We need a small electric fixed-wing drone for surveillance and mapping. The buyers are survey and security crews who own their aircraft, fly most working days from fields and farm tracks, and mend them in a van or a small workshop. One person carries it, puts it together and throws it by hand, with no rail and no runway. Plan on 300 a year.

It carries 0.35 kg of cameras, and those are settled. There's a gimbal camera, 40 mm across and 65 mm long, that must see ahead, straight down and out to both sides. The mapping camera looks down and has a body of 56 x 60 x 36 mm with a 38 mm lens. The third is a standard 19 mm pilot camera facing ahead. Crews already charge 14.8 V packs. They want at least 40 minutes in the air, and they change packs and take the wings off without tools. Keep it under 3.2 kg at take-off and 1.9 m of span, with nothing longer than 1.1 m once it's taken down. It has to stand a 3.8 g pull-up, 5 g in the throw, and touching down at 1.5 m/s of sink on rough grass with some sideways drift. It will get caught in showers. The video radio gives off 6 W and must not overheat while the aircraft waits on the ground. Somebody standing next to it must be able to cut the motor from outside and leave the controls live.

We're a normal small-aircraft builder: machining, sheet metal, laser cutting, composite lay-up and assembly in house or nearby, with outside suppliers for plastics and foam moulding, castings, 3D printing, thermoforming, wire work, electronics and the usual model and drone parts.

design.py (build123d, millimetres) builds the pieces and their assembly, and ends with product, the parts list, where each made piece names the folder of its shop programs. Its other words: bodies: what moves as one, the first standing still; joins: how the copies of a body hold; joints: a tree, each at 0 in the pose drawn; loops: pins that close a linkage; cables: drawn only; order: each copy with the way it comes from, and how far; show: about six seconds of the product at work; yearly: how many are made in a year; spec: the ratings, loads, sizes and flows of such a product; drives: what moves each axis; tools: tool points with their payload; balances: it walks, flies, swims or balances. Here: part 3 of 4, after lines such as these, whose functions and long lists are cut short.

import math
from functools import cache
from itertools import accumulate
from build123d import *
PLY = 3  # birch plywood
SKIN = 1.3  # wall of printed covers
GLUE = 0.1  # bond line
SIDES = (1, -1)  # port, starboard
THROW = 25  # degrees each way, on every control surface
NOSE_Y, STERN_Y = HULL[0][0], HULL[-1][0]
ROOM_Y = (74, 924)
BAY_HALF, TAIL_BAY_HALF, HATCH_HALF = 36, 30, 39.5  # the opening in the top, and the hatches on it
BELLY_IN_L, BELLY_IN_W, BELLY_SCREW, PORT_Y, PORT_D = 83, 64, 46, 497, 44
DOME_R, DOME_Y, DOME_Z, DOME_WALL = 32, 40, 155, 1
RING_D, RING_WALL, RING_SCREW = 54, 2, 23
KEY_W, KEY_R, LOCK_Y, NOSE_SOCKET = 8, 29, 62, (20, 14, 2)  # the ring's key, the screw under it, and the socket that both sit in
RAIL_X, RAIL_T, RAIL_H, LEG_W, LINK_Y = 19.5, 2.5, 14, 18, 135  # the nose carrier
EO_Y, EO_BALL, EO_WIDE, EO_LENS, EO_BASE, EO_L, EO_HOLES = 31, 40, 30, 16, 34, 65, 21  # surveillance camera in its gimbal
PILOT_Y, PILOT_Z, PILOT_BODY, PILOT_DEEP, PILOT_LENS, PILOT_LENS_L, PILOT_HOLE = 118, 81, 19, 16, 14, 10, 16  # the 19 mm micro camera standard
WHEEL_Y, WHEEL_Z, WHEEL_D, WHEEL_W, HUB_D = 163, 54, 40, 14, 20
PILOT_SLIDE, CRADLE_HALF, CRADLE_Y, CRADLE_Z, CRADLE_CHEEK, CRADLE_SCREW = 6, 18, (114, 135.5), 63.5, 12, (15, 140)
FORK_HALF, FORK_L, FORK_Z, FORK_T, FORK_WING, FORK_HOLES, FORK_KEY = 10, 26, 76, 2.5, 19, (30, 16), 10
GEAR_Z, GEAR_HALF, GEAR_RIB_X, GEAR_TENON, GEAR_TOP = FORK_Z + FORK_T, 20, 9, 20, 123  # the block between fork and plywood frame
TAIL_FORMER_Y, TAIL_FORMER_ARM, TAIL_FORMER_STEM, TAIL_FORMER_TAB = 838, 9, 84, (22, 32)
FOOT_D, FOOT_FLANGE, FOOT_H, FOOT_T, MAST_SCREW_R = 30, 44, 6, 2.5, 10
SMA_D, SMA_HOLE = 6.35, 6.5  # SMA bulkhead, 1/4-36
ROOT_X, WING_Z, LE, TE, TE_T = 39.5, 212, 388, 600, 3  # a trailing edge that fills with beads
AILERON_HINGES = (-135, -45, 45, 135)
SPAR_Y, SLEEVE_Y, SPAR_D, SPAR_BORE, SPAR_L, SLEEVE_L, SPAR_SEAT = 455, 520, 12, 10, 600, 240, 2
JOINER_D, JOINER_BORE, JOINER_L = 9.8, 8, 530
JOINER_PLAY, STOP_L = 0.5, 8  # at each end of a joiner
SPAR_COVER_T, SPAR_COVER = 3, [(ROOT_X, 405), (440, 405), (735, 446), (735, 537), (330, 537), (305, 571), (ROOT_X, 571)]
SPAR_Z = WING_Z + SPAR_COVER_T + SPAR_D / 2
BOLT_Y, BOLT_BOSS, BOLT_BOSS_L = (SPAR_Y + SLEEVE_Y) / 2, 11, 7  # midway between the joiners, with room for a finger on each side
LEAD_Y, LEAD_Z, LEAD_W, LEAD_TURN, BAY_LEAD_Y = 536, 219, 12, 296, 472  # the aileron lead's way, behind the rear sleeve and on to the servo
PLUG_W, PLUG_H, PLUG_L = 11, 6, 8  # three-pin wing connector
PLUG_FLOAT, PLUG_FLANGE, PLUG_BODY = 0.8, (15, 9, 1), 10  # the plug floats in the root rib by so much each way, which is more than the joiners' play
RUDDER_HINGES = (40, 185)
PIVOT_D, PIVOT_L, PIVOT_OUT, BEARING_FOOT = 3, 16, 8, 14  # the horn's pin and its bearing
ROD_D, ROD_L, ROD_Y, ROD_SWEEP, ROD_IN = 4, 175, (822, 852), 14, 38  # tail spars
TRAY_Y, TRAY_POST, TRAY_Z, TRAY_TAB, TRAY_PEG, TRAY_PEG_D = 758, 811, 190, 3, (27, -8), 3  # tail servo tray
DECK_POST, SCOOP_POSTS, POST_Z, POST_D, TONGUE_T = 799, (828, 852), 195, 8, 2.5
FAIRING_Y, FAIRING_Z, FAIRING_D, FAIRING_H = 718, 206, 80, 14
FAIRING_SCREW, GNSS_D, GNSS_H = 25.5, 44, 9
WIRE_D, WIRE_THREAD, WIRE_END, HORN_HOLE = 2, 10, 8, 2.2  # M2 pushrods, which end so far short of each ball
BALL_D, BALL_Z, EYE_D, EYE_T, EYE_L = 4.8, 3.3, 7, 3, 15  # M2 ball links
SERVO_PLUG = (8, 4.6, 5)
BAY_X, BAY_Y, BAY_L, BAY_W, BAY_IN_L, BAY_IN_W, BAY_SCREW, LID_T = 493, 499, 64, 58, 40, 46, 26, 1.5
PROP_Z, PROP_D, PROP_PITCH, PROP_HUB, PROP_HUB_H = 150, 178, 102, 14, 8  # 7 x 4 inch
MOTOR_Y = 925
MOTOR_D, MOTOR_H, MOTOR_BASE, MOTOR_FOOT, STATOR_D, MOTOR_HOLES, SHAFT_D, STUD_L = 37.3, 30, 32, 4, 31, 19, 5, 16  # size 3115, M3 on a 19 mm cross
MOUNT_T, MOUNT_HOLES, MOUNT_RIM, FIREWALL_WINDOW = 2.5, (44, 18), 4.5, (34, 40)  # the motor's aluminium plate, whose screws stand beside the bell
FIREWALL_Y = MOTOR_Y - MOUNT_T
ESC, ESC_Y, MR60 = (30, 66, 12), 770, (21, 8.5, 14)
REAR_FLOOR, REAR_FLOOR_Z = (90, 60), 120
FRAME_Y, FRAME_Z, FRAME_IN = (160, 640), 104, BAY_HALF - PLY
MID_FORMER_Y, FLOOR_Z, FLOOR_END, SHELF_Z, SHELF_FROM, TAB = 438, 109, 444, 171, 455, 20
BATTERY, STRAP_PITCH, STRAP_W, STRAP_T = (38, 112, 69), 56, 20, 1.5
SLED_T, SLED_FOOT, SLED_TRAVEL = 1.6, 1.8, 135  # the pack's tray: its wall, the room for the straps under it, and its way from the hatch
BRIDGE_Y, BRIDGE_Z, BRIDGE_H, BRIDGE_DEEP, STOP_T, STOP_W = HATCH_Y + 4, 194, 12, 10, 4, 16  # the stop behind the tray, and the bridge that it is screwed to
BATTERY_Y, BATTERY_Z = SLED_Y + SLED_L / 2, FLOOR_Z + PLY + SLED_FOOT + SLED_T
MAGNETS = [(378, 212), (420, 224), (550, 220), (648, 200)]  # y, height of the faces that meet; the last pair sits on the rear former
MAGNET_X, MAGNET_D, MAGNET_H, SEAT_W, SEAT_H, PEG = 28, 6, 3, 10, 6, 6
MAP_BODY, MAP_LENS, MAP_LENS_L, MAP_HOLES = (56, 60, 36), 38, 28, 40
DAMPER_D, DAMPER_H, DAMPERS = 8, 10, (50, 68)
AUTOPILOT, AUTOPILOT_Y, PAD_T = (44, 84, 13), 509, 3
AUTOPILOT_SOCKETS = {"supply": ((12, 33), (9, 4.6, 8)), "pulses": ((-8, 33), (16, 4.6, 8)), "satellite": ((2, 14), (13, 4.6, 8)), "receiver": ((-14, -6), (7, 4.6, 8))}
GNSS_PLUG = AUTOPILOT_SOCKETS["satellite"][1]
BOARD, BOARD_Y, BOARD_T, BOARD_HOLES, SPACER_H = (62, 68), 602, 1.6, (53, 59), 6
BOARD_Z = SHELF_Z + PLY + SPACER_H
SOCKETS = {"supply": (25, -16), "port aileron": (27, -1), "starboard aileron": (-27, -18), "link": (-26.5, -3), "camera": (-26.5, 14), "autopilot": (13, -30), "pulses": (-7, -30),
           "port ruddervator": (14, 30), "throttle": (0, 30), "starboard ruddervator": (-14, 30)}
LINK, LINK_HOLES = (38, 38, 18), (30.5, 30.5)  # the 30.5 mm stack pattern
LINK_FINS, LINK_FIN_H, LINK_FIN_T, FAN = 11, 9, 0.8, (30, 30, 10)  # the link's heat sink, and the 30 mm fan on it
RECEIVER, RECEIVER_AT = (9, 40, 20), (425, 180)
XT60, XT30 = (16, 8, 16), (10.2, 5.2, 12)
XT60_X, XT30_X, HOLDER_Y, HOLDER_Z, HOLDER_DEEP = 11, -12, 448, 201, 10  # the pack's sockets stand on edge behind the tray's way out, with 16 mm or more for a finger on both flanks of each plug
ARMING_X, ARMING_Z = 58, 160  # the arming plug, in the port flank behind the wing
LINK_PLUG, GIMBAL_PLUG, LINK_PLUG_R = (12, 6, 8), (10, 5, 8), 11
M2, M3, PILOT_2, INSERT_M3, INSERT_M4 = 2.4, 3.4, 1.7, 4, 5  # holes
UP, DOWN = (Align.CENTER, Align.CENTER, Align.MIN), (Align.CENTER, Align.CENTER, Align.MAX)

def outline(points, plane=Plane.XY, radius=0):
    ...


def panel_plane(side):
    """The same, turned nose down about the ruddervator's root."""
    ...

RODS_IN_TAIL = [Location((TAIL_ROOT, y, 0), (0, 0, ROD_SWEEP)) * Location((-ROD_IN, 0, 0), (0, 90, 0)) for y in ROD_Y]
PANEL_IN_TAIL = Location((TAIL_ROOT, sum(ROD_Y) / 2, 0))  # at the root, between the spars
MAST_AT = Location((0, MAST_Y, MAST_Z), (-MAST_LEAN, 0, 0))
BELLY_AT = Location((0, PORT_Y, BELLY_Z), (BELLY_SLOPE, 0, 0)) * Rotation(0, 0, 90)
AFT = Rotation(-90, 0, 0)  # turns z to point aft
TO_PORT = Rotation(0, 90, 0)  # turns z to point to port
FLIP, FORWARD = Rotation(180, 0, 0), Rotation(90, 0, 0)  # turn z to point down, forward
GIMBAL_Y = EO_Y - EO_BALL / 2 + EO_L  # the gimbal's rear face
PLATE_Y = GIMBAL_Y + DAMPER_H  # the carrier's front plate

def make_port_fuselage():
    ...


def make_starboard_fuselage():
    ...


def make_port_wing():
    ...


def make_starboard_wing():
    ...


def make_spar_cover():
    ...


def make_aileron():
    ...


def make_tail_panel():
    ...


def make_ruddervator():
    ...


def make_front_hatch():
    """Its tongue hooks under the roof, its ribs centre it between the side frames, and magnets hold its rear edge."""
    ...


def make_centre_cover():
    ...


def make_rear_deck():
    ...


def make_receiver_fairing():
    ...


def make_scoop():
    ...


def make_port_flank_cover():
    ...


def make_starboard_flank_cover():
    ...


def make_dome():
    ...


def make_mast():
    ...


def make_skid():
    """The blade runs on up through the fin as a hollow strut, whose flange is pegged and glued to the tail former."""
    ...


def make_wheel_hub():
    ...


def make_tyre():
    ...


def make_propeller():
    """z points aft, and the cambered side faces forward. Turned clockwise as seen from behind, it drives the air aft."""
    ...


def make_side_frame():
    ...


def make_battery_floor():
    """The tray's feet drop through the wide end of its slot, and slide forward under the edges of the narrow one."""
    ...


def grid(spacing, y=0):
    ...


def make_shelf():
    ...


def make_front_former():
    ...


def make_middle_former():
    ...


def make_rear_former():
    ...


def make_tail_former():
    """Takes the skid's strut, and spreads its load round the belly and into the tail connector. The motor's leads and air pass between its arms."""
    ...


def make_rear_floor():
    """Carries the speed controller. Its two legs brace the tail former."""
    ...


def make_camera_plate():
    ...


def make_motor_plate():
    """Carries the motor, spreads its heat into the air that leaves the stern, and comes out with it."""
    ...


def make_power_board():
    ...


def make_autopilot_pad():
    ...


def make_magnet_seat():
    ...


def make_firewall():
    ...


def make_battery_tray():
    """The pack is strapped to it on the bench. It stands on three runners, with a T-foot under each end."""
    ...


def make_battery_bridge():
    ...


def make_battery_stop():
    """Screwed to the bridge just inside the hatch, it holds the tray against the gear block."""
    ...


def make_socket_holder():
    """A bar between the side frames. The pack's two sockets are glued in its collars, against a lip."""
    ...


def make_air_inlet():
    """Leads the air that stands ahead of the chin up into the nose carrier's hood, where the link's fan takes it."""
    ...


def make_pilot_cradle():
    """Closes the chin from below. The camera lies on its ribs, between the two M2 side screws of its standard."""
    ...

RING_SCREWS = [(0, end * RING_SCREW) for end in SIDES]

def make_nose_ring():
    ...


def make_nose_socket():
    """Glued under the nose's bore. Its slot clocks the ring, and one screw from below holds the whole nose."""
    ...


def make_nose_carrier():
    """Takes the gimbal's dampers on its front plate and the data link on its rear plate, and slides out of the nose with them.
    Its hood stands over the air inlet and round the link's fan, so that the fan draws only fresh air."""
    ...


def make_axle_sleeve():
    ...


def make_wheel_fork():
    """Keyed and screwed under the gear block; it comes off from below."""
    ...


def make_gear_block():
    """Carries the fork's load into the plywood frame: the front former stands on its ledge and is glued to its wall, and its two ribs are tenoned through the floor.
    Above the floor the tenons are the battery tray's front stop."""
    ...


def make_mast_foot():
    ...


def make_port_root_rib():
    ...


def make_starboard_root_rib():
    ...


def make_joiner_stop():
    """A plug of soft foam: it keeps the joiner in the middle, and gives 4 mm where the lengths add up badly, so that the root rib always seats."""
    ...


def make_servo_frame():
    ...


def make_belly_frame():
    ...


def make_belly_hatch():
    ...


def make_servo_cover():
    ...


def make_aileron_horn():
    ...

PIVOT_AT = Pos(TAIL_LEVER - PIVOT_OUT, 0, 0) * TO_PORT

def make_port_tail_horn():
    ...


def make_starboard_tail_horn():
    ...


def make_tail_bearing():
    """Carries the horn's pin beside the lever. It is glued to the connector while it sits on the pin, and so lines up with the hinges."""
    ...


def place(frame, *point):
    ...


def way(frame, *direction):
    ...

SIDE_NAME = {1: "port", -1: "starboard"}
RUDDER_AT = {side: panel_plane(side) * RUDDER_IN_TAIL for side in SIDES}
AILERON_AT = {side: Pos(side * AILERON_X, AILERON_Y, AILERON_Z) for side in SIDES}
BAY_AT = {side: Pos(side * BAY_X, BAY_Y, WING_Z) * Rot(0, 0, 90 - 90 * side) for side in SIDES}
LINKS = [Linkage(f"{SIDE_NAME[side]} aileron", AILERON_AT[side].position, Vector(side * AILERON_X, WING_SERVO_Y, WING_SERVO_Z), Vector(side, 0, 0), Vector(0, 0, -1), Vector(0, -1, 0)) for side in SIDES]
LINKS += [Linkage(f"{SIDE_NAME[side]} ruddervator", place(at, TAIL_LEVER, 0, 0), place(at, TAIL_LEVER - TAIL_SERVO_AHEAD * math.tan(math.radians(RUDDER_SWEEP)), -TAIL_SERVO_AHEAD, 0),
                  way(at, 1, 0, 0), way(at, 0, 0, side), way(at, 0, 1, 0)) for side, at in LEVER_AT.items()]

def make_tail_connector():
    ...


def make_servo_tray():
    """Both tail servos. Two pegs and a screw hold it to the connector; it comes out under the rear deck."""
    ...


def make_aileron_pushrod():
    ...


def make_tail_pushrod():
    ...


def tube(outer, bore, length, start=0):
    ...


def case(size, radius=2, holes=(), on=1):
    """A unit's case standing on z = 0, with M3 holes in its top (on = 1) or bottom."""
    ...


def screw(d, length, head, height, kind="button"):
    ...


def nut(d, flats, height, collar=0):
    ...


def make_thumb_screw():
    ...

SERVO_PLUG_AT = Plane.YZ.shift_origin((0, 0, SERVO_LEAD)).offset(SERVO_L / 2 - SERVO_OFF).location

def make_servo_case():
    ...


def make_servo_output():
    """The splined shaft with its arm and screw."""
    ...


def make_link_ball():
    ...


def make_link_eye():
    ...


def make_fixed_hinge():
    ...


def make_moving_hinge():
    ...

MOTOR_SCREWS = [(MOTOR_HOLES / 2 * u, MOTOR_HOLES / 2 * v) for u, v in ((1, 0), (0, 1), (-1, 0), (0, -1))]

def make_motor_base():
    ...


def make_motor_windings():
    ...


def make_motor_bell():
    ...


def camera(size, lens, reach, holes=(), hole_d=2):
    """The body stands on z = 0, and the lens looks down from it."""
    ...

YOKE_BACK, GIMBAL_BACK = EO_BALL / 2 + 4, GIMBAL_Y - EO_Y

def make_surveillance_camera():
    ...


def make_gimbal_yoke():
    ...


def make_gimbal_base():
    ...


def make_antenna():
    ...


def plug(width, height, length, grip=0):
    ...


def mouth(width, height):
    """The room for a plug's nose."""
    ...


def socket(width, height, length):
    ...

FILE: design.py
def make_wing_plug():
    """It snaps into the root rib from inboard, and floats there between its flange and its two latches."""
    tip, edge = ROOT_X - BAY_HALF + GLUE, PLUG_W / 2
    latch = [(edge - 0.1, PLUG_BODY), (edge + 0.6, PLUG_BODY), (edge + PLUG_FLOAT + 1, tip), (edge + PLUG_FLOAT + 0.3, tip), (edge - 0.1, PLUG_BODY - 1)]
    with BuildPart() as part:
        add(plug(PLUG_W, PLUG_H, PLUG_BODY, GRIP))
        Box(*PLUG_FLANGE, align=UP)
        for side in SIDES:
            extrude(outline([(side * x, z) for x, z in latch], Plane.XZ), PLUG_H / 2 - 1, both=True)
    return part.part


def make_wing_socket():
    """Its flared mouth gathers the floating plug."""
    with BuildPart() as part:
        add(socket(PLUG_W, PLUG_H, PLUG_L))
        chamfer(part.faces().sort_by(Axis.Z)[-1].inner_wires()[0].edges(), 0.7)
    return part.part


def make_antenna_plug():
    with BuildPart() as part:
        Cylinder(2.5, LINK_PLUG[2], align=UP)
        Cylinder(1.2 + GRIP / 8, 4, align=DOWN)
        chamfer(part.faces().sort_by(Axis.Z)[0].edges(), 0.3)
    return part.part


GRIP = 0.04
LINK_PLUGS_AT = [Rotation(0, 0, turn) * Pos(0, LINK_PLUG_R, 0) * FLIP for turn in (0, 90, -90, 180)]  # supply and telemetry, pilot camera, antenna, gimbal
AUTOPILOT_PLUGS_AT = {name: Pos(x, y, AUTOPILOT[2]) for name, ((x, y), _) in AUTOPILOT_SOCKETS.items()}
ESC_PLUGS_AT = [Plane((0, end * ESC[1] / 2, ESC[2] / 2), (1, 0, 0), (0, end, 0)).location for end in (-1, 1)]  # supply, phases


def make_data_link():
    """Its fan blows through the lid onto upright fins. With 1 L/s, its 6 W leave the case about 20 K above the outside air, on the ground as in flight."""
    rooms = (mouth(*LINK_PLUG[:2]), mouth(*SERVO_PLUG[:2]), tube(2.4, 0, 4.2, -4.2), mouth(*GIMBAL_PLUG[:2]))
    with BuildPart() as part:
        add(case(LINK, 3, grid(LINK_HOLES), 0))
        add([at * room for at, room in zip(LINK_PLUGS_AT, rooms)], mode=Mode.SUBTRACT)
        with BuildSketch(Plane.XY.offset(LINK[2])):
            with GridLocations((LINK[0] - LINK_FIN_T) / (LINK_FINS - 1), 0, LINK_FINS, 1):
                Rectangle(LINK_FIN_T, LINK[1])
            RectangleRounded(*LINK[:2], 3, mode=Mode.INTERSECT)
        extrude(amount=LINK_FIN_H - LINK_FIN_T)
        with BuildSketch(Plane.XY.offset(LINK[2] + LINK_FIN_H)):
            RectangleRounded(*LINK[:2], 3)
            Circle(FAN[0] / 2 - 1, mode=Mode.SUBTRACT)
        extrude(amount=-LINK_FIN_T)
    return part.part


def make_link_fan():
    with BuildPart() as fan:
        add(case(FAN, 3))
        Cylinder(FAN[0] / 2 - 1, FAN[2], align=UP, mode=Mode.SUBTRACT)
        Cylinder(8, FAN[2] - 0.5, align=UP)
        with PolarLocations(11, 4):
            Box(7, 1.5, 1.5, align=UP)
        with PolarLocations(10.5, 7):
            with Locations(Location((0, 0, FAN[2] / 2 + 0.7), (40, 0, 0))):
                Box(5.6, 7, 0.6)
    return fan.part


def make_autopilot():
    with BuildPart() as part:
        add(case(AUTOPILOT, 4))
        add([AUTOPILOT_PLUGS_AT[name] * mouth(*size[:2]) for name, (_, size) in AUTOPILOT_SOCKETS.items()], mode=Mode.SUBTRACT)
    return part.part


def make_satellite_receiver():
    with BuildPart() as part:
        add(tube(GNSS_D, 0, GNSS_H))
        add(FLIP * mouth(*GNSS_PLUG[:2]), mode=Mode.SUBTRACT)
    return part.part


def make_speed_controller():
    with BuildPart() as part:
        add(case(ESC, 3))
        add([at * mouth(*size[:2]) for at, size in zip(ESC_PLUGS_AT, (XT60, MR60))], mode=Mode.SUBTRACT)
    return part.part


def make_strap():
    with BuildPart() as strap:
        with BuildSketch(Plane.XZ):
            RectangleRounded(BATTERY[0] + 2 * STRAP_T, BATTERY[2] + SLED_T + 2 * STRAP_T, STRAP_T + 0.2)
            RectangleRounded(BATTERY[0], BATTERY[2] + SLED_T, 0.05, mode=Mode.SUBTRACT)
        extrude(amount=STRAP_W / 2, both=True)
    return strap.part


def make_battery():
    with BuildPart() as pack:
        Box(*BATTERY, align=UP)
        fillet(pack.edges().filter_by(Axis.Z), 6)
    return pack.part


def make_damper():
    with BuildPart() as damper:
        Cylinder(DAMPER_D / 2, DAMPER_H, align=UP)
        with Locations((0, 0, 0), (0, 0, DAMPER_H)):
            Cylinder(1.5, 7.5, mode=Mode.SUBTRACT)
    return damper.part


def make_gimbal_damper():
    with BuildPart() as damper:
        Cylinder(DAMPER_D / 2, DAMPER_H, align=UP)
        Cylinder(1.5, 4, align=DOWN)
        with Locations((0, 0, DAMPER_H)):
            Hole(1.5, 4.5)
    return damper.part


# ---------------------------------------------------------------- assembly
OUTBOARD = {side: Rotation(0, 90 * side, 0) for side in SIDES}
MOTOR_AT = Pos(0, MOTOR_Y, PROP_Z) * AFT
WHEEL_AT = Pos(0, WHEEL_Y, WHEEL_Z)
PLATE_Z = SHELF_Z - DAMPER_H - PLY
GIMBAL_AT, LINK_AT = Pos(0, EO_Y, DOME_Z) * AFT, Pos(0, LINK_Y, DOME_Z) * FORWARD
ESC_AT, BRIDGE_AT = Pos(0, ESC_Y, REAR_FLOOR_Z + PLY), Pos(0, BRIDGE_Y, BRIDGE_Z)
FORMER_Y = FRAME_Y[0] - PLY
PILOT_SCREWS = [Pos(side * PILOT_BODY / 2, 0, PILOT_DEEP / 2) * OUTBOARD[side] for side in SIDES]
HINGES_AT = [AILERON_AT[side] * Pos(x, 0, 0) for side in SIDES for x in AILERON_HINGES] + [RUDDER_AT[side] * Pos(x, 0, 0) for side in SIDES for x in RUDDER_HINGES]
SEATS_AT = [Pos(side * MAGNET_X, y, z) * Rot(0, 0, 90 - 90 * side) for y, z in MAGNETS[:-1] for side in SIDES] + [Pos(side * MAGNET_X, *MAGNETS[-1]) * Rot(0, 0, -90) for side in SIDES]
WING_PLUGS_AT = [Plane((side * BAY_HALF, LEAD_Y, LEAD_Z), (0, 1, 0), (side, 0, 0)).location for side in SIDES]
XT60_PLACE, XT30_PLACE = (Plane((x, HOLDER_Y, HOLDER_Z), (0, 0, 1), (0, -1, 0)).location for x in (XT60_X, XT30_X))
AUTOPILOT_AT, GNSS_AT = Pos(0, AUTOPILOT_Y, SHELF_Z + PLY + PAD_T), Pos(0, FAIRING_Y, FAIRING_Z)
ARMING_PLACE = Plane((ARMING_X, FRAME_Y[1] + PLY + XT60[1] / 2, ARMING_Z), (0, 0, 1), (1, 0, 0)).location

def copies(part, places):
    return [at * part for at in places]


def autopilot_plug(name):
    return AUTOPILOT_AT * AUTOPILOT_PLUGS_AT[name] * plug(*AUTOPILOT_SOCKETS[name][1], GRIP)


def across(y):
    """A former's place."""
    return Plane.XZ.offset(-y - PLY).location


if __name__ == "__main__":
    m3x6, tapping, magnet, insert = screw(3, 6, 5.7, 1.65), screw(2.2, 6.5, 4.2, 1.8, "tapping"), tube(MAGNET_D, 0, MAGNET_H), tube(INSERT_M3, 3, 4, -4)
    lock_nut, thumb_screw, insert_m4 = nut(3, 5.5, 2.4, 1.6), make_thumb_screw(), tube(INSERT_M4, 4, 6, -6)
    spar_from = ROOT_X - SPAR_SEAT
    assembly = Compound(children=[
        Location() * make_starboard_fuselage(),  # Starboard fuselage-1
        Location() * make_port_fuselage(),  # Port fuselage-1
        *copies(make_side_frame(), [Plane.YZ.offset(x).location for x in (FRAME_IN, -BAY_HALF)]),  # Side frame
        Pos(0, 0, FLOOR_Z) * make_battery_floor(),  # Battery floor-1
        Pos(0, 0, SHELF_Z) * make_shelf(),  # Shelf-1
        across(FORMER_Y) * make_front_former(),  # Front former-1
        across(MID_FORMER_Y) * make_middle_former(),  # Middle former-1
        across(FRAME_Y[1]) * make_rear_former(),  # Rear former-1
        across(TAIL_FORMER_Y) * make_tail_former(),  # Tail former-1
        *copies(make_magnet_seat(), SEATS_AT),  # Magnet seat
        *copies(magnet, [at * Pos(0, 0, -MAGNET_H) for at in SEATS_AT] + SEATS_AT),  # Magnet
        Location() * make_front_hatch(),  # Front hatch-1
        Location() * make_centre_cover(),  # Centre cover-1
        Location() * make_rear_deck(),  # Rear deck-1
        GNSS_AT * make_receiver_fairing(),  # Receiver fairing-1
        GNSS_AT * make_satellite_receiver(),  # Satellite receiver-1
        *copies(tapping, [Pos(0, FAIRING_Y + end * FAIRING_SCREW, FAIRING_Z - SKIN) * FLIP for end in SIDES]),  # Fairing screw
        Location() * make_scoop(),  # Scoop-1
        Location() * make_port_flank_cover(),  # Port flank cover-1
        Location() * make_starboard_flank_cover(),  # Starboard flank cover-1
        Location() * make_skid(),  # Skid-1
        Pos(0, NOSE_Y, DOME_Z) * AFT * make_nose_ring(),  # Nose ring-1
        Pos(0, ROOM_Y[0], DOME_Z) * AFT * make_nose_carrier(),  # Nose carrier-1
        *copies(tapping, [Pos(x, ROOM_Y[0] + RING_WALL, DOME_Z + z) * AFT for x, z in RING_SCREWS]),  # Ring screw
        Pos(0, LOCK_Y, DOME_Z - KEY_R - NOSE_SOCKET[2]) * make_nose_socket(),  # Nose socket-1
        Pos(0, LOCK_Y, DOME_Z - KEY_R) * FLIP * insert,  # Carrier insert-1
        Pos(0, LOCK_Y, DOME_Z - KEY_R - NOSE_SOCKET[2]) * FLIP * m3x6,  # Carrier screw-1
        Pos(0, DOME_Y, DOME_Z) * FORWARD * make_dome(),  # Dome-1
        Location() * make_air_inlet(),  # Air inlet-1
        GIMBAL_AT * make_gimbal_base(),  # Gimbal base-1
        GIMBAL_AT * make_gimbal_yoke(),  # Gimbal yoke-1
        GIMBAL_AT * make_surveillance_camera(),  # Surveillance camera-1
        *copies(make_gimbal_damper(), [Pos(x, GIMBAL_Y, z) * AFT for x, z in grid((EO_HOLES, EO_HOLES), DOME_Z)]),  # Gimbal damper
        *copies(m3x6, [Pos(x, PLATE_Y + RING_WALL, z) * AFT for x, z in grid((EO_HOLES, EO_HOLES), DOME_Z)]),  # Nose screw
        Pos(0, PILOT_Y, PILOT_Z) * AFT * camera((PILOT_BODY, PILOT_BODY, PILOT_DEEP), PILOT_LENS, PILOT_LENS_L, PILOT_SCREWS),  # Pilot camera-1
        Location() * make_pilot_cradle(),  # Pilot cradle-1
        *copies(screw(2, 5, 3.8, 2, "cap"), [Pos(side * CRADLE_CHEEK, PILOT_Y + PILOT_DEEP / 2, PILOT_Z) * OUTBOARD[side] for side in SIDES]),  # Pilot screw
        *copies(tapping, [Pos(side * CRADLE_SCREW[0], CRADLE_SCREW[1], FORK_Z - 2) * FLIP for side in SIDES]),  # Cradle screw
        Location() * make_gear_block(),  # Gear block-1
        *copies(insert, [Pos(x, y, GEAR_Z) * FLIP for x, y in grid(FORK_HOLES, WHEEL_Y)]),  # Gear insert
        WHEEL_AT * make_wheel_fork(),  # Wheel fork-1
        *copies(m3x6, [Pos(x, y, FORK_Z) * FLIP for x, y in grid(FORK_HOLES, WHEEL_Y)]),  # Fork screw
        WHEEL_AT * TO_PORT * Pos(0, 0, FORK_T - FORK_HALF) * make_axle_sleeve(),  # Axle sleeve-1
        WHEEL_AT * OUTBOARD[-1] * Pos(0, 0, FORK_HALF) * screw(3, 25, 5.7, 1.65),  # Axle screw-1
        WHEEL_AT * OUTBOARD[1] * Pos(0, 0, FORK_HALF) * lock_nut,  # Axle nut-1
        WHEEL_AT * TO_PORT * make_wheel_hub(),  # Wheel hub-1
        WHEEL_AT * TO_PORT * make_tyre(),  # Tyre-1
        MAST_AT * make_mast(),  # Mast-1
        MAST_AT * make_mast_foot(),  # Mast foot-1
        MAST_AT * make_antenna(),  # Antenna-1
        MAST_AT * Pos(0, 0, -FOOT_T) * FLIP * nut(SMA_D, 8, 2),  # Antenna nut-1
        *copies(screw(2.2, 9.5, 4.2, 1.8, "tapping"), [MAST_AT * Pos(0, end * MAST_SCREW_R, -FOOT_T) * FLIP for end in SIDES]),  # Mast screw
        Pos(0, BATTERY_Y, BATTERY_Z) * make_battery(),  # Battery-1
        Pos(0, BATTERY_Y, FLOOR_Z + PLY) * make_battery_tray(),  # Battery tray-1
        *copies(make_strap(), [Pos(0, BATTERY_Y + end * STRAP_PITCH / 2, BATTERY_Z + (BATTERY[2] - SLED_T) / 2) for end in SIDES]),  # Strap
        BRIDGE_AT * make_battery_bridge(),  # Battery bridge-1
        BRIDGE_AT * make_battery_stop(),  # Battery stop-1
        BRIDGE_AT * AFT * insert_m4,  # Bridge insert-1
        BRIDGE_AT * Pos(0, STOP_T, 0) * AFT * thumb_screw,  # Battery screw-1
        Pos(0, HOLDER_Y, HOLDER_Z) * make_socket_holder(),  # Socket holder-1
        XT60_PLACE * socket(*XT60),  # Battery socket-1
        XT60_PLACE * plug(*XT60, GRIP),  # Battery plug-1
        XT30_PLACE * socket(*XT30),  # Control socket-1
        XT30_PLACE * plug(*XT30, GRIP),  # Control plug-1
        ARMING_PLACE * socket(*XT60),  # Arming socket-1
        ARMING_PLACE * plug(*XT60, GRIP),  # Arming plug-1
        Pos(0, PORT_Y, PLATE_Z) * make_camera_plate(),  # Camera plate-1
        Pos(0, PORT_Y, PLATE_Z - MAP_BODY[2]) * camera(MAP_BODY, MAP_LENS, MAP_LENS_L, [(x, y, MAP_BODY[2]) for x, y in grid((MAP_HOLES, MAP_HOLES))], 3),  # Mapping camera-1
        *copies(m3x6, [Pos(x, y, PLATE_Z + PLY) for x, y in grid((MAP_HOLES, MAP_HOLES), PORT_Y)]),  # Camera screw
        *copies(make_damper(), [Pos(x, y, PLATE_Z + PLY) for x, y in grid(DAMPERS, PORT_Y)]),  # Damper
        *copies(m3x6, [Pos(x, y, z) * turn for z, turn in ((PLATE_Z, FLIP), (SHELF_Z + PLY, Location())) for x, y in grid(DAMPERS, PORT_Y)]),  # Damper screw
        BELLY_AT * make_belly_frame(),  # Belly frame-1
        BELLY_AT * make_belly_hatch(),  # Belly hatch-1
        *copies(insert, [BELLY_AT * Pos(end * BELLY_SCREW, 0, LID_T) * FLIP for end in SIDES]),  # Belly insert
        *copies(m3x6, [BELLY_AT * Pos(end * BELLY_SCREW, 0, 0) * FLIP for end in SIDES]),  # Belly screw
        Pos(0, AUTOPILOT_Y, SHELF_Z + PLY) * make_autopilot_pad(),  # Autopilot pad-1
        AUTOPILOT_AT * make_autopilot(),  # Autopilot-1
        autopilot_plug("supply"),  # Supply plug-1
        autopilot_plug("pulses"),  # Pulse plug-1
        autopilot_plug("receiver"),  # Receiver plug-1
        *copies(plug(*GNSS_PLUG, GRIP), [AUTOPILOT_AT * AUTOPILOT_PLUGS_AT["satellite"], GNSS_AT * FLIP]),  # Satellite plug
        Pos(0, BOARD_Y, BOARD_Z) * make_power_board(),  # Power board-1
        *copies(tube(6, 3, SPACER_H), [Pos(x, y, SHELF_Z + PLY) for x, y in grid(BOARD_HOLES, BOARD_Y)]),  # Board spacer
        *copies(screw(3, 16, 5.7, 1.65), [Pos(x, y, SHELF_Z) * FLIP for x, y in grid(BOARD_HOLES, BOARD_Y)]),  # Board screw
        *copies(lock_nut, [Pos(x, y, BOARD_Z + BOARD_T) for x, y in grid(BOARD_HOLES, BOARD_Y)]),  # Board nut
        LINK_AT * make_data_link(),  # Data link-1
        LINK_AT * Pos(0, 0, LINK[2] + LINK_FIN_H) * make_link_fan(),  # Link fan-1
        LINK_AT * LINK_PLUGS_AT[0] * plug(*LINK_PLUG, GRIP),  # Link plug-1
        LINK_AT * LINK_PLUGS_AT[1] * plug(*SERVO_PLUG[:2], LINK_PLUG[2], GRIP),  # Pilot plug-1
        LINK_AT * LINK_PLUGS_AT[2] * make_antenna_plug(),  # Antenna plug-1
        LINK_AT * LINK_PLUGS_AT[3] * plug(*GIMBAL_PLUG, GRIP),  # Gimbal plug-1
        *copies(m3x6, [Pos(x, LINK_Y + RING_WALL, z) * AFT for x, z in grid(LINK_HOLES, DOME_Z)]),  # Link screw
        Pos(RECEIVER[0] / 2 - FRAME_IN, RECEIVER_AT[0], RECEIVER_AT[1] - RECEIVER[2] / 2) * case(RECEIVER, 1),  # Control receiver-1
        Pos(0, ESC_Y, REAR_FLOOR_Z) * make_rear_floor(),  # Rear floor-1
        ESC_AT * make_speed_controller(),  # Speed controller-1
        ESC_AT * ESC_PLUGS_AT[0] * plug(*XT60, GRIP),  # Drive plug-1
        ESC_AT * ESC_PLUGS_AT[1] * plug(*MR60, GRIP),  # Motor plug-1
        Pos(0, FIREWALL_Y, PROP_Z) * FORWARD * make_firewall(),  # Firewall-1
        *copies(insert, [MOTOR_AT * Pos(x, y, -MOUNT_T) for x, y in grid(MOUNT_HOLES)]),  # Firewall insert
        MOTOR_AT * Pos(0, 0, -MOUNT_T) * make_motor_plate(),  # Motor plate-1
        *copies(m3x6, [MOTOR_AT * Pos(x, y, 0) for x, y in grid(MOUNT_HOLES)]),  # Plate screw
        MOTOR_AT * make_motor_base(),  # Motor base-1
        MOTOR_AT * make_motor_windings(),  # Motor windings-1
        MOTOR_AT * make_motor_bell(),  # Motor bell-1
        *copies(m3x6, [MOTOR_AT * Pos(x, y, -MOUNT_T) * FLIP for x, y in MOTOR_SCREWS]),  # Motor screw
        MOTOR_AT * Pos(0, 0, MOTOR_H) * make_propeller(),  # Propeller-1
        MOTOR_AT * Pos(0, 0, MOTOR_H + PROP_HUB_H) * tube(10, 5.3, 1),  # Propeller washer-1
        MOTOR_AT * Pos(0, 0, MOTOR_H + PROP_HUB_H + 1) * nut(SHAFT_D, 8, 4.7, 1.5),  # Propeller nut-1
        Location() * make_tail_connector(),  # Tail connector-1
        Location() * make_servo_tray(),  # Servo tray-1
        *copies(insert, [*(Pos(0, y, POST_Z) for y in (DECK_POST, *SCOOP_POSTS)), Pos(0, TRAY_POST, TRAY_Z)]),  # Post insert
        Pos(0, TRAY_POST, TRAY_Z + TRAY_TAB) * m3x6,  # Tray screw-1
        Pos(0, DECK_POST, POST_Z + TONGUE_T) * m3x6,  # Deck screw-1
        *copies(m3x6, [Pos(0, y, POST_Z + 2) for y in SCOOP_POSTS]),  # Scoop screw
        *copies(make_tail_panel(), [panel_plane(side) * PANEL_IN_TAIL for side in SIDES]),  # Tail panel
        *copies(tube(ROD_D, 0, ROD_L), [panel_plane(side) * rod for side in SIDES for rod in RODS_IN_TAIL]),  # Tail spar
        *copies(make_ruddervator(), RUDDER_AT.values()),  # Ruddervator
        RUDDER_AT[1] * make_port_tail_horn(),  # Port tail horn-1
        RUDDER_AT[-1] * make_starboard_tail_horn(),  # Starboard tail horn-1
        *copies(tube(PIVOT_D, 0, PIVOT_L), [at * PIVOT_AT for at in RUDDER_AT.values()]),  # Horn pin
        *copies(make_tail_bearing(), RUDDER_AT.values()),  # Tail bearing
        Location() * make_port_wing(),  # Port wing-1
        Location() * make_starboard_wing(),  # Starboard wing-1
        Location() * make_port_root_rib(),  # Port root rib-1
        Location() * make_starboard_root_rib(),  # Starboard root rib-1
        *copies(make_spar_cover(), [Pos(0, 0, WING_Z), Pos(0, 0, WING_Z + SPAR_COVER_T) * Rot(0, 180, 0)]),  # Spar cover
        *copies(tube(SPAR_D, SPAR_BORE, SPAR_L), [Pos(side * spar_from, SPAR_Y, SPAR_Z) * OUTBOARD[side] for side in SIDES]),  # Wing spar
        *copies(tube(SPAR_D, SPAR_BORE, SLEEVE_L), [Pos(side * spar_from, SLEEVE_Y, SPAR_Z) * OUTBOARD[side] for side in SIDES]),  # Rear sleeve
        *copies(make_joiner_stop(), [Pos(side * (JOINER_L / 2 + JOINER_PLAY), y, SPAR_Z) * OUTBOARD[side] for y in (SPAR_Y, SLEEVE_Y) for side in SIDES]),  # Joiner stop
        *copies(tube(JOINER_D, JOINER_BORE, JOINER_L), [Pos(-JOINER_L / 2, y, SPAR_Z) * TO_PORT for y in (SPAR_Y, SLEEVE_Y)]),  # Joiner
        *copies(insert_m4, [Pos(side * BAY_HALF, BOLT_Y, SPAR_Z) * OUTBOARD[-side] for side in SIDES]),  # Wing insert
        *copies(thumb_screw, [Pos(side * FRAME_IN, BOLT_Y, SPAR_Z) * OUTBOARD[-side] for side in SIDES]),  # Wing screw
        *copies(make_wing_socket(), WING_PLUGS_AT),  # Wing socket
        *copies(make_wing_plug(), WING_PLUGS_AT),  # Wing plug
        *copies(make_aileron(), AILERON_AT.values()),  # Aileron
        *copies(make_aileron_horn(), AILERON_AT.values()),  # Aileron horn
        *copies(make_servo_frame(), BAY_AT.values()),  # Servo frame
        *copies(make_servo_cover(), BAY_AT.values()),  # Servo cover
        *copies(insert, [at * Pos(end * BAY_SCREW, 0, LID_T) * FLIP for at in BAY_AT.values() for end in SIDES]),  # Frame insert
        *copies(m3x6, [at * Pos(end * BAY_SCREW, 0, 0) * FLIP for at in BAY_AT.values() for end in SIDES]),  # Cover screw
        *copies(make_servo_case(), [link.case for link in LINKS]),  # Servo case
        *copies(make_servo_output(), [link.output for link in LINKS]),  # Servo output
        *copies(plug(*SERVO_PLUG, GRIP), [link.case * SERVO_PLUG_AT for link in LINKS]),  # Servo plug
        *copies(tapping, [at for link in LINKS for at in link.screws]),  # Servo screw
        *copies(make_aileron_pushrod(), [link.rod for link in LINKS[:2]]),  # Aileron pushrod
        *copies(make_tail_pushrod(), [link.rod for link in LINKS[2:]]),  # Tail pushrod
        *copies(make_link_eye(), [at for link in LINKS for at in link.eyes]),  # Link eye
        *copies(make_link_ball(), [at for link in LINKS for at in link.balls]),  # Link ball
        *copies(screw(2, 6, 3.8, 2, "cap"), [at for link in LINKS for at in link.ball_screws]),  # Horn screw
        *copies(make_fixed_hinge(), HINGES_AT),  # Fixed hinge
        *copies(make_moving_hinge(), HINGES_AT),  # Moving hinge
    ])


# ---------------------------------------------------------------- product
def named(piece, *numbers):
    return [f"{piece}-{n}" for n in numbers]


def all_of(piece, count, first=1):
    return named(piece, *range(first, first + count))


def tapped(points, d, pitch, z0, z1):
    return [{"male": False, "d": d, "pitch": pitch, "from": [x, y, z0], "to": [x, y, z1]} for x, y in points]


def unit(name, material, finish, grams, **more):
    return {"bought": name, "material": material, "finish": finish, "grams": grams, **more}


def put(what, way_from=None, travel=0, **more):
    return {"put": [what] if isinstance(what, str) else what, **({"from": list(way_from), "travel": travel} if way_from is not None else {}), **more}


def group(name, *steps):
    return {"group": name, "steps": list(steps)}


def cable(d, colour, *points, start=None, end=None):
    """A lead through these points of the airframe."""
    points = [Vector(*p) for p in points]
    ways = [((b - a).normalized() + (c - b).normalized()).normalized() for a, b, c in zip(points, points[1:], points[2:])]
    ways = [Vector(*start) if start else (points[1] - points[0]).normalized(), *ways, Vector(*end) if end else (points[-1] - points[-2]).normalized()]
    return {"d": d, "finish": f"{colour} rubber", "through": [["airframe", list(p), list(w)] for p, w in zip(points, ways)]}


def flat_lead(d, pitch, colours, points, first, last, turned=1, **ends):
    """Cores side by side, spread along first and, at so many points of the far end, along last."""
    spread = [first] * (len(points) - turned - 1) + [(first + last).normalized()] + [last] * turned
    middle = (len(colours) - 1) / 2
    return [cable(d, colour, *(Vector(*p) + v * (k - middle) * pitch for p, v in zip(points, spread)), **ends) for k, colour in enumerate(colours)]


def servo_lead(points, first, last, turned=1, **ends):
    """Signal, supply and return."""
    return flat_lead(1.2, 1.3, ("orange", "red", "brown"), points, first, last, turned, **ends)


def twisted(points, apart, pitch):
    """The two paths of a pair that is twisted round a curve through these points."""
    line = Edge.make_spline([Vector(p) for p in points])
    steps = 8 * round(line.length / pitch)
    paths = ([], [])
    for k in range(steps + 1):
        ahead, turn = line % (k / steps), k * math.pi / 4
        up = (Z - ahead * ahead.Z).normalized()
        spoke = (up * math.cos(turn) + ahead.cross(up) * math.sin(turn)) * apart / 2
        for path, end in zip(paths, SIDES):
            path.append(line @ (k / steps) + spoke * end)
    return paths


def pad(name, lift=0, x=0, y=0):
    return (SOCKETS[name][0] + x, BOARD_Y + SOCKETS[name][1] + y, BOARD_Z + BOARD_T + lift)


X, Y, Z = Vector(1, 0, 0), Vector(0, 1, 0), Vector(0, 0, 1)
GREY, BLACK, BLUE = "#a9abcb plastic", "#252628 plastic", "#8f9fd0 plastic"
MADE = {("foam", GREY): ["Port fuselage", "Starboard fuselage", "Port wing", "Starboard wing", "Tail panel", "Spar cover"],  # EPO bead foam of 45 g/L
        ("foam", BLACK): ["Aileron", "Ruddervator", "Autopilot pad", "Joiner stop"],
        ("plywood", "beech"): ["Side frame", "Battery floor", "Shelf", "Front former", "Middle former", "Rear former", "Tail former", "Rear floor", "Camera plate"],
        ("PA12", BLACK): ["Front hatch", "Centre cover", "Rear deck", "Receiver fairing", "Scoop", "Port flank cover", "Starboard flank cover", "Skid", "Nose ring", "Nose carrier", "Mast", "Mast foot", "Magnet seat",
                          "Tail connector", "Servo tray", "Port tail horn", "Starboard tail horn", "Port root rib", "Starboard root rib", "Aileron horn", "Servo frame", "Servo cover",
                          "Firewall", "Nose socket", "Battery tray", "Battery bridge", "Battery stop", "Tail bearing", "Gear block", "Socket holder"],
        ("PC", "#141516 plastic"): ["Dome"],  # smoked: it looks black, and the camera sees through it
        ("PA12", GREY): ["Belly frame", "Pilot cradle", "Air inlet"],
        ("PA12", BLUE): ["Wheel fork"],
        ("aluminium 5052-H32", "aluminium"): ["Motor plate"],
        ("ABS", GREY): ["Belly hatch"],
        ("brass C260", "brass"): ["Axle sleeve"],
        ("stainless steel 304", "stainless steel"): ["Aileron pushrod", "Tail pushrod"],
        ("FR4", "green plastic"): ["Power board"]}
# Of these, the machine screws that have no lock nut are set with threadlocker
STANDARD = {"ISO7380 M3x6": ["Camera screw", "Damper screw", "Link screw", "Deck screw", "Scoop screw", "Cover screw", "Motor screw", "Carrier screw", "Belly screw", "Tray screw", "Nose screw", "Plate screw",
                             "Fork screw"],
            "ISO7380 M3x16": ["Board screw"], "ISO7380 M3x25": ["Axle screw"], "ISO10511 M3": ["Board nut", "Axle nut"], "TAPPING 2.2x9.5": ["Mast screw"],
            "ISO4762 M2x5": ["Pilot screw"], "ISO4762 M2x6": ["Horn screw"], "TAPPING 2.2x6.5": ["Ring screw", "Servo screw", "Fairing screw", "Cradle screw"], "ISO2338 3x16": ["Horn pin"],
            "INSERT M3x4": ["Post insert", "Frame insert", "Carrier insert", "Belly insert", "Firewall insert", "Gear insert"], "INSERT M4x6": ["Wing insert", "Bridge insert"],
            "MAGNET 6x3": ["Magnet"], "ISO7089 M5": ["Propeller washer"], "ISO7040 M5": ["Propeller nut"]}
THUMB_SCREW = unit("knurled thumb screw M4 x 10, with collar and nylon locking patch, head 16 x 9.5", "stainless steel 303", "stainless steel", 8.5,
                   threads=[{"male": True, "d": 4, "pitch": 0.7, "from": [0, 0, 0], "to": [0, 0, -10]}])
MOTOR, SERVO = "brushless outrunner motor 3115, 1500 KV, 14.8 V 55 A, shaft 5", "hobby servo 20 g, metal gears, two ball bearings, plug-in lead, 6 V 0.8 A, 0.3 N m"
HINGE, WHEEL = "pinned nylon hinge point 2.5 x 35", "model aircraft wheel 40 x 14, bore 4.2"
GIMBAL, BALL_LINK = "gimbal 40 x 65 with a servo motor each for roll and tilt, and a day and night zoom camera, 12 V 4 W", "ball link M2 x 15, with self-locking nylon shank and tapped 4.8 mm ball"
RADIO = "video and telemetry radio 14.8 V 6 W, with camera supply, heat sink and its own fan 30 x 30 x 10, 12 V 1 W"
pieces = {name: {"folder": name.lower().replace(" ", "_"), "material": material, "finish": finish} for (material, finish), names in MADE.items() for name in names}
pieces |= {name: {"bought": size} for size, names in STANDARD.items() for name in names}
pieces |= {
    "Motor base": unit(MOTOR, "aluminium 7075", "black anodised", 16, threads=tapped(MOTOR_SCREWS, 3, 0.5, 0, MOTOR_FOOT)),
    "Motor windings": unit(MOTOR, "copper on silicon steel", "copper", 48),
    "Motor bell": unit(MOTOR, "aluminium and steel", "black anodised", 50, threads=[{"male": True, "d": SHAFT_D, "pitch": 0.8, "from": [0, 0, MOTOR_H], "to": [0, 0, MOTOR_H + STUD_L]}]),
    "Propeller": unit("right-handed propeller 7 x 4 inch, bore 5", "PA6-GF30", "#3a3b3d plastic", 9),
    "Speed controller": unit("brushless speed controller 60 A, 14.8 V, opto, with brake, current telemetry, XT60 inlet and MR60 outlet", "aluminium and FR4", "blue plastic", 45),
    "Servo case": unit(SERVO, "PA6-GF30", "black plastic", 18.5),
    "Servo output": unit(SERVO, "brass and nylon", "black plastic", 1.5),
    "Fixed hinge": unit(HINGE, "PA6", "black plastic", 0.2),
    "Moving hinge": unit(HINGE, "PA6", "black plastic", 0.1),
    "Link eye": unit(BALL_LINK, "PA6", "black plastic", 0.25, threads=[{"male": False, "d": WIRE_D, "pitch": 0.4, "from": [EYE_L, 0, 0], "to": [EYE_L - WIRE_THREAD + 1, 0, 0]}]),
    "Link ball": unit(BALL_LINK, "brass", "brass", 0.45, threads=tapped([(0, 0)], WIRE_D, 0.4, -BALL_Z, 1.9)),
    "Wheel hub": unit(WHEEL, "PA6", BLUE, 3),
    "Tyre": unit(WHEEL, "rubber", "black rubber", 6),
    "Wing spar": unit("carbon tube 12 x 10 x 600", "carbon fibre", "black plastic", 32),
    "Rear sleeve": unit("carbon tube 12 x 10 x 240", "carbon fibre", "black plastic", 13),
    "Joiner": unit("telescoping carbon tube 9.8 x 8 x 530, roll-wrapped and ground", "carbon fibre", "black plastic", 21),
    "Tail spar": unit("carbon rod 4 x 175", "carbon fibre", "black plastic", 3.4),
    "Wing screw": THUMB_SCREW,
    "Battery screw": THUMB_SCREW,
    "Servo plug": unit("keyed three-pin plug 8 x 4.6, 2 A", "PA6", "black plastic", 0.3),
    "Wing socket": unit("keyed three-pin blind-mate socket, 3 A", "PA6", "black plastic", 1),
    "Wing plug": unit("keyed three-pin blind-mate plug, 3 A, floating snap-in panel mount", "PA6", "black plastic", 1),
    "Battery": unit("lithium-ion battery pack 4S3P 18650, 14.8 V 9 Ah, with protection board and thermistor, a 60 A drive outlet and a separately fused 10 A outlet", "cells in shrink sleeve", "blue plastic", 600),
    "Strap": unit("hook-and-loop strap 20 x 300", "fabric", "black fabric", 4),
    "Battery socket": unit("XT60 connector, male, 60 A", "PA6", "yellow plastic", 3.5),
    "Battery plug": unit("XT60 plug, female, 60 A", "PA6", "yellow plastic", 3.5),
    "Control socket": unit("XT30 connector, male, 15 A", "PA6", "yellow plastic", 1),
    "Control plug": unit("XT30 plug, female, 15 A", "PA6", "yellow plastic", 1),
    "Arming socket": unit("XT60 connector, female, 60 A", "PA6", "black plastic", 3.5),
    "Arming plug": unit("XT60 plug, male, 60 A, its poles bridged inside the grip", "PA6", "red plastic", 3.5),
    "Drive plug": unit("XT60 plug, female, 60 A", "PA6", "yellow plastic", 3.5),
    "Motor plug": unit("MR60 three-pole plug, 60 A", "PA6", "yellow plastic", 4.5),
    "Link plug": unit("keyed four-pin plug, 3 A", "PA6", "white plastic", 0.6),
    "Pilot plug": unit("keyed three-pin plug 8 x 4.6 x 8, 2 A", "PA6", "white plastic", 0.4),
    "Gimbal plug": unit("keyed six-pin plug 10 x 5 x 8, 1 A", "PA6", "white plastic", 0.4),
    "Supply plug": unit("keyed four-pin plug 9 x 4.6 x 8, 2 A", "PA6", "white plastic", 0.4),
    "Pulse plug": unit("keyed ten-pin plug 16 x 4.6 x 8, 1 A", "PA6", "white plastic", 0.7),
    "Satellite plug": unit("keyed eight-pin plug 13 x 4.6 x 8, 1 A", "PA6", "white plastic", 0.6),
    "Receiver plug": unit("keyed three-pin plug 7 x 4.6 x 8, 1 A", "PA6", "white plastic", 0.3),
    "Antenna plug": unit("MMCX coaxial plug", "brass", "brass", 0.8),
    "Autopilot": unit("autopilot 5 V 2.5 W, with two inertial units and barometer", "ABS and FR4", "#404246 plastic", 35),
    "Satellite receiver": unit("GNSS receiver with compass, 5 V 0.5 W", "ABS and FR4", "black plastic", 22),
    "Control receiver": unit("2.4 GHz control receiver, 5 V 0.5 W", "ABS and FR4", "black plastic", 8),
    "Data link": unit(RADIO, "aluminium", "aluminium", 57, threads=tapped(grid(LINK_HOLES), 3, 0.5, 0, 5)),  # 9 g of it are fins
    "Link fan": unit(RADIO, "PBT-GF30", "black plastic", 7),
    "Antenna": unit("dipole antenna 10 x 72 with SMA bulkhead", "ABS and brass", "black plastic", 9, threads=[{"male": True, "d": SMA_D, "pitch": 0.706, "from": [0, 0, 0], "to": [0, 0, -10]}]),
    "Antenna nut": unit("SMA nut 1/4-36", "brass", "brass", 0.5, threads=tapped([(0, 0)], SMA_D, 0.706, 0, 2)),
    "Gimbal base": unit(GIMBAL, "aluminium", "black anodised", 38, threads=tapped(grid((EO_HOLES, EO_HOLES)), 3, 0.5, GIMBAL_BACK, GIMBAL_BACK - 5)),
    "Gimbal yoke": unit(GIMBAL, "aluminium", "black anodised", 17),
    "Surveillance camera": unit(GIMBAL, "aluminium and glass", "black anodised", 60),
    "Gimbal damper": unit("rubber buffer mount 8 x 10 M3, stud 4 mm and tapped hole", "rubber", "black rubber", 1.4,
                          threads=[{"male": True, "d": 3, "pitch": 0.5, "from": [0, 0, 0], "to": [0, 0, -4]}, *tapped([(0, 0)], 3, 0.5, DAMPER_H, DAMPER_H - 4.5)]),
    "Pilot camera": unit("micro camera 19 x 19, 12 V 1 W", "ABS and glass", "#33353f plastic", 9,
                         threads=[{"male": False, "d": 2, "pitch": 0.4, "from": list(at.position), "to": list(place(at, 0, 0, -4.5))} for at in PILOT_SCREWS]),

    "Mapping camera": unit("mapping camera 24 MP with 25 mm lens, shutter input and exposure output, 14.8 V 4 W", "aluminium and glass", "black anodised", 200, threads=tapped(grid((MAP_HOLES, MAP_HOLES)), 3, 0.5, MAP_BODY[2], MAP_BODY[2] - 4.5)),
    "Damper": unit("rubber buffer mount 8 x 10 M3, two tapped holes", "rubber", "black rubber", 1.2, threads=tapped([(0, 0)], 3, 0.5, 0, 3.75) + tapped([(0, 0)], 3, 0.5, DAMPER_H, DAMPER_H - 3.75)),
    "Board spacer": unit("aluminium round spacer M3 x 6, threaded, outside 6", "aluminium", "aluminium", 0.36, threads=tapped([(0, 0)], 3, 0.5, 0, SPACER_H)),
}

HALVES = ["Starboard fuselage-1", "Port fuselage-1"]
SURFACES = [["Aileron-1", "Aileron horn-1"], ["Aileron-2", "Aileron horn-2"], ["Ruddervator-1", "Port tail horn-1"], ["Ruddervator-2", "Starboard tail horn-1"]]
CARRIERS = ["Port wing-1", "Starboard wing-1", "Tail panel-1", "Tail panel-2"]
HINGE_NUMBERS = [(1, 2, 3, 4), (5, 6, 7, 8), (9, 10), (11, 12)]
RODS = named("Aileron pushrod", 1, 2) + named("Tail pushrod", 1, 2)
COVER_MAGNETS = {"Front hatch-1": (9, 10), "Centre cover-1": (11, 12, 13, 14), "Rear deck-1": (15, 16)}

bodies = {"airframe": HALVES, "propeller": ["Motor bell-1", "Propeller-1", "Propeller washer-1", "Propeller nut-1"], "wheel": ["Wheel hub-1", "Tyre-1"],
          "gimbal yoke": ["Gimbal yoke-1"], "gimbal ball": ["Surveillance camera-1"]}
# Tilted by 90 degrees the camera looks straight down through the dome, and rolled from there, out to either side. Its whole lens is then clear to 20 degrees aft, and the lens's middle to 38
joints = [{"name": "propeller", "type": "hinge", "on": "airframe", "moves": "propeller", "at": [0, MOTOR_Y + MOTOR_H / 2, PROP_Z], "axis": [0, -1, 0]},
          {"name": "wheel", "type": "hinge", "on": "airframe", "moves": "wheel", "at": [0, WHEEL_Y, WHEEL_Z], "axis": [1, 0, 0]},
          {"name": "camera roll", "type": "hinge", "on": "airframe", "moves": "gimbal yoke", "at": [0, EO_Y + YOKE_BACK + 5, DOME_Z], "axis": [0, 1, 0], "range": [-120, 120]},
          {"name": "camera tilt", "type": "hinge", "on": "gimbal yoke", "moves": "gimbal ball", "at": [0, EO_Y, DOME_Z], "axis": [1, 0, 0], "range": [-20, 90]}]
# 1500 rpm a volt give 6.4 mN m an ampere: 0.21 N m at 35 A, 0.33 at 55 A. On a full pack, 16.8 V less its sag, the propeller takes 0.19 N m and 33 A at 21000 rpm, and pushes with 15 N.
drives = [{"joint": "propeller", "by": ["Motor base-1", "Motor bell-1"], "rated": 0.21, "peak": 0.33, "speed": 21000 * 6},
          {"joint": "camera roll", "by": ["Gimbal base-1", "Gimbal yoke-1"], "rated": 0.015, "peak": 0.03, "speed": 180},
          {"joint": "camera tilt", "by": ["Gimbal yoke-1", "Surveillance camera-1"], "rated": 0.008, "peak": 0.016, "speed": 180}]
loops, joins = [], [[*HALVES, "glue"]]
for n, (link, surface, carrier, hinges, rod) in enumerate(zip(LINKS, SURFACES, CARRIERS, HINGE_NUMBERS, RODS), 1):
    arm, pushrod_body = f"{link.name} arm", f"{link.name} pushrod"
    on_horn, on_arm = ([f"Link ball-{k}", f"Horn screw-{k}"] for k in (2 * n - 1, 2 * n))
    bodies |= {link.name: surface + on_horn + named("Moving hinge", *hinges), arm: [f"Servo output-{n}", *on_arm], pushrod_body: [rod, *named("Link eye", 2 * n - 1, 2 * n)]}
    hinge = {"type": "hinge", "axis": list(link.axis)}
    joints += [{"name": f"{link.name} servo", "on": "airframe", "moves": arm, "at": list(link.servo), "range": [-THROW, THROW], **hinge},
               {"name": pushrod_body, "on": arm, "moves": pushrod_body, "at": list(link.arm_pin), **hinge},
               {"name": link.name, "on": "airframe", "moves": link.name, "at": list(HINGES_AT[hinges[0] - 1].position), "range": [-THROW, THROW], **hinge}]
    loops.append({"between": [pushrod_body, link.name], "at": list(link.horn_pin), "axis": list(link.axis)})
    drives.append({"joint": f"{link.name} servo", "by": [f"Servo case-{n}", f"Servo output-{n}"], "rated": 0.1, "peak": 0.3, "speed": 315})
    joins += [[*surface, "glue"], *(pair for k in hinges for pair in ([f"Fixed hinge-{k}", carrier, "glue"], [f"Moving hinge-{k}", surface[0], "glue"]))]
for n, (link, (_, horn)) in enumerate(zip(LINKS[2:], SURFACES[2:]), 1):
    bodies[link.name].append(f"Horn pin-{n}")
    joins += [[f"Horn pin-{n}", horn, "glue"], [f"Tail bearing-{n}", "Tail connector-1", "glue"]]

joins += [[piece, half, "glue"] for half in HALVES for piece in named("Front former", 1) + named("Middle former", 1) + named("Rear former", 1) + named("Rear floor", 1) + named("Firewall", 1)
          + ["Tail former-1", "Tail connector-1", "Belly frame-1", "Gear block-1", "Mast foot-1", "Skid-1", "Nose socket-1", "Air inlet-1"]]
joins += [["Dome-1", "Nose ring-1", "glue"], ["Battery socket-1", "Socket holder-1", "glue"], ["Control socket-1", "Socket holder-1", "glue"], ["Arming socket-1", "Rear former-1", "glue"]]
joins += [["Gear block-1", piece, "glue"] for piece in ("Front former-1", "Battery floor-1")] + [["Tail former-1", piece, "glue"] for piece in ("Skid-1", "Rear floor-1", "Tail connector-1")]
joins += [[*pair, "glue"] for pair in (("Speed controller-1", "Rear floor-1"), ("Autopilot pad-1", "Shelf-1"), ("Autopilot-1", "Autopilot pad-1"),
                                       ("Control receiver-1", "Side frame-2"), ("Satellite receiver-1", "Rear deck-1"))]  # double-sided tape
PLUGS = {"Battery socket-1": ["Battery plug-1"], "Control socket-1": ["Control plug-1"], "Arming socket-1": ["Arming plug-1"], "Speed controller-1": ["Drive plug-1", "Motor plug-1"],
         "Data link-1": ["Link plug-1", "Pilot plug-1", "Antenna plug-1", "Gimbal plug-1"], "Autopilot-1": ["Supply plug-1", "Pulse plug-1", "Satellite plug-1", "Receiver plug-1"],
         "Satellite receiver-1": ["Satellite plug-2"], **{f"Servo case-{n}": [f"Servo plug-{n}"] for n in range(1, 5)}, **{f"Wing socket-{n}": [f"Wing plug-{n}"] for n in (1, 2)}}
joins += [[one, piece, "press"] for piece, plugs in PLUGS.items() for one in plugs]  # held by their sprung contacts, and pulled by hand
joins += [[strap, piece, "tie"] for strap in all_of("Strap", 2) for piece in ("Battery-1", "Battery tray-1")]  # closed by hook and loop
INSERTS = {"Servo tray-1": ["Post insert-1"], "Tail connector-1": all_of("Post insert", 3, 2), "Nose ring-1": ["Carrier insert-1"], "Belly frame-1": all_of("Belly insert", 2),
           "Firewall-1": all_of("Firewall insert", 4), "Battery bridge-1": ["Bridge insert-1"], "Gear block-1": all_of("Gear insert", 4),
           "Servo frame-1": all_of("Frame insert", 2), "Servo frame-2": all_of("Frame insert", 2, 3), "Port root rib-1": ["Wing insert-1"], "Starboard root rib-1": ["Wing insert-2"]}
joins += [[one, piece, "press"] for piece, inserts in INSERTS.items() for one in inserts]  # knurled, and melted in
for k, carrier in enumerate(3 * all_of("Side frame", 2) + 2 * ["Rear former-1"], 1):
    joins += [[f"Magnet seat-{k}", carrier, "glue"], [f"Magnet-{k}", f"Magnet seat-{k}", "glue"], [f"Magnet-{k + 8}", f"Magnet-{k}", "magnet"]]
joins += [[f"Magnet-{k}", cover, "glue"] for cover, numbers in COVER_MAGNETS.items() for k in numbers]
for n, side in enumerate(SIDES, 1):
    Side = SIDE_NAME[side].title()
    wing, rib, half, frame = f"{Side} wing-1", f"{Side} root rib-1", f"{Side} fuselage-1", f"Side frame-{n}"
    joins += [[piece, frame, "glue"] for piece in (half, "Battery floor-1", "Battery bridge-1", "Socket holder-1", "Shelf-1", "Front former-1", "Middle former-1", "Rear former-1", f"Wing socket-{n}")]
    joins += [[piece, wing, "glue"] for piece in (rib, f"Wing spar-{n}", f"Rear sleeve-{n}", f"Spar cover-{n}", f"Servo frame-{n}")]
    joins += [[piece, rib, "glue"] for piece in (f"Wing spar-{n}", f"Rear sleeve-{n}")]  # the tubes are bonded on a jig at the joiners' pitch
    joins.append([f"Wing plug-{n}", rib, "snap"])
    joins += [[f"Joiner stop-{n}", f"Wing spar-{n}", "glue"], [f"Joiner stop-{n + 2}", f"Rear sleeve-{n}", "glue"], [f"{Side} flank cover-1", half, "glue"], [f"Tail panel-{n}", half, "glue"]]
    for k in (2 * n - 1, 2 * n):
        joins += [[f"Tail panel-{n}", f"Tail spar-{k}", "overmould"], [f"Tail spar-{k}", "Tail connector-1", "glue"]]


def servo_steps(n, way_in):
    """A servo with its plug and its pushrod."""
    link, ends = LINKS[n - 1], (2 * n - 1, 2 * n)
    lead = way(link.case, 1, 0, 0)
    return [put([f"Servo case-{n}", f"Servo output-{n}"], way_in, 30), put(named("Servo screw", *ends), link.axis, 25), put(f"Servo plug-{n}", lead, 7),
            put(f"@{link.name} pushrod", lead, 10), put(f"Horn screw-{ends[1]}", link.axis, 10)]


def hinge_steps(n, forward):
    return [put([f"Fixed hinge-{k}", f"Moving hinge-{k}"], forward, 25) for k in HINGE_NUMBERS[n - 1]]


mast_up, belly_down = way(MAST_AT, 0, 0, 1), way(BELLY_AT, 0, 0, -1)
order = [group(f"{link.name} pushrod", put(rod), *(put([f"Link eye-{k}", f"Link ball-{k}"], link.along * -end, 10) for k, end in zip((2 * n - 1, 2 * n), SIDES)))
         for n, (link, rod) in enumerate(zip(LINKS, RODS), 1)]
order += [group("shelf", put("Shelf-1"), put(all_of("Board screw", 4), -Z, 20), put(all_of("Board spacer", 4), Z, 20)),
          group("bridge", put("Battery bridge-1"), put("Bridge insert-1", Y, 10)),
          group("sockets", put("Socket holder-1"), put(["Battery socket-1", "Control socket-1"], -Y, 20)),
          group("gear", put("Gear block-1"), put(INSERTS["Gear block-1"], -Z, 10)),
          group("rear former", put("Rear former-1"), put(named("Magnet seat", 7, 8), Y, 10), put(named("Magnet", 7, 8), Z, 15), put("Arming socket-1", Y, 10))]
for n, side in enumerate(SIDES, 1):
    seats, on_it = range(n, 7, 2), [] if side > 0 else ["Control receiver-1"]
    order.append(group(f"{SIDE_NAME[side]} frame", put(f"Side frame-{n}"), put(named("Magnet seat", *seats), -X * side, 10), put(named("Magnet", *seats), Z, 25), put([f"Wing socket-{n}", *on_it], -X * side, 15)))
order += [
    # the harness is soldered to its sockets on the bench, and the long leads are laid along the frame before it goes in
    group("frame", put("@starboard frame"), put("Battery floor-1", X, 20), put("@shelf", X, 20), put("@bridge", X, 20), put("@sockets", X, 20), put("@port frame", X, 20), put("Front former-1", -Y, 20),
          put("@rear former", Y, 20), put("Middle former-1", -Z, 130), put("@gear", -Z, 35)),
    group("mast", put("Mast foot-1"), put("Antenna-1", mast_up, 15), put("Antenna nut-1", -mast_up, 15), put("Mast-1", mast_up, 80), put(all_of("Mast screw", 2), -mast_up, 20)),
    group("firewall", put("Firewall-1"), put(INSERTS["Firewall-1"], Y, 10)),
    group("connector", put("Tail connector-1"), put(INSERTS["Tail connector-1"], Z, 15)),
    group("stern", put("Tail former-1"), put("Skid-1", -Y, 10), put("Rear floor-1", -Y, 10), put("@connector", Z, 15)),
    # what stays in for good is glued into the starboard half one by one and left to set; the port half follows on the seam's pegs
    put(HALVES[0]),
    *(put(part, X, 130) for part in ("@frame", "Air inlet-1", "Nose socket-1", "@mast", "@stern", "@firewall", HALVES[1])),
    group("belly frame", put("Belly frame-1"), put(INSERTS["Belly frame-1"], belly_down, 10)), put("@belly frame", belly_down, 20),
    group("pilot", put("Pilot cradle-1"), put("Pilot camera-1", Z, 20), *(put(f"Pilot screw-{n}", X * side, 10) for n, side in enumerate(SIDES, 1))),
    put("@pilot", path=[[0, PILOT_SLIDE, 0], [0, 0, -40]]), put(all_of("Cradle screw", 2), -Z, 25),
    put("Wheel fork-1", -Z, 30), put(all_of("Fork screw", 4), -Z, 25),
    group("landing wheel", put(["Wheel hub-1", "Tyre-1"]), put("Axle sleeve-1", X, 20)), put("@landing wheel", -Z, 30), put("Axle screw-1", -X, 30), put("Axle nut-1", X, 10),
    group("dome", put("Nose ring-1"), put("Carrier insert-1", -Z, 10), put("Dome-1", -Y, 20)),
    group("gimbal", put(["Gimbal base-1", "Gimbal yoke-1", "Surveillance camera-1"]), put(all_of("Gimbal damper", 4), Y, 10)),
    # the link's three long leads reach out through the nose, where they are plugged in; their loops go back in ahead of the front former
    group("nose", put("Nose carrier-1"), put("@gimbal", -Y, 25), put(all_of("Nose screw", 4), Y, 15), put(["Data link-1", "Link fan-1"], -Z, 50), put(all_of("Link screw", 4), Y, 20),
          put("@dome", -Y, 70), put(all_of("Ring screw", 2), Y, 60), put(PLUGS["Data link-1"], Y, 15)),
    put("@nose", -Y, 110), put("Carrier screw-1", -Z, 25),
    group("camera", put("Mapping camera-1"), put("Camera plate-1", Z, 10), put(all_of("Camera screw", 4), Z, 10), put(all_of("Damper", 4), Z, 10), put(all_of("Damper screw", 4), -Z, 70)),
    put("@camera", -Z, 115), put(all_of("Damper screw", 4, 5), Z, 70), put("Belly hatch-1", belly_down, 10), put(all_of("Belly screw", 2), belly_down, 15),
    put("Autopilot pad-1", Z, 70), put("Autopilot-1", Z, 70), put("Power board-1", Z, 60), put(all_of("Board nut", 4), Z, 60), put(PLUGS["Autopilot-1"], Z, 50),
    # the motor's plug goes ahead of it through the firewall, and is pushed home under the open deck
    put("Speed controller-1", Z, 90), put("Drive plug-1", path=[[0, -10, 0], [0, 0, 90]]), put("Motor plug-1", path=[[0, 10, 0], [0, 0, 12], [0, 150, 0]]),
    group("motor", put("Motor plate-1"), put(["Motor base-1", "Motor windings-1", "Motor bell-1"], Y, 10), put(all_of("Motor screw", 4), -Y, 10)),
    put("@motor", Y, 35), put(all_of("Plate screw", 4), Y, 40),
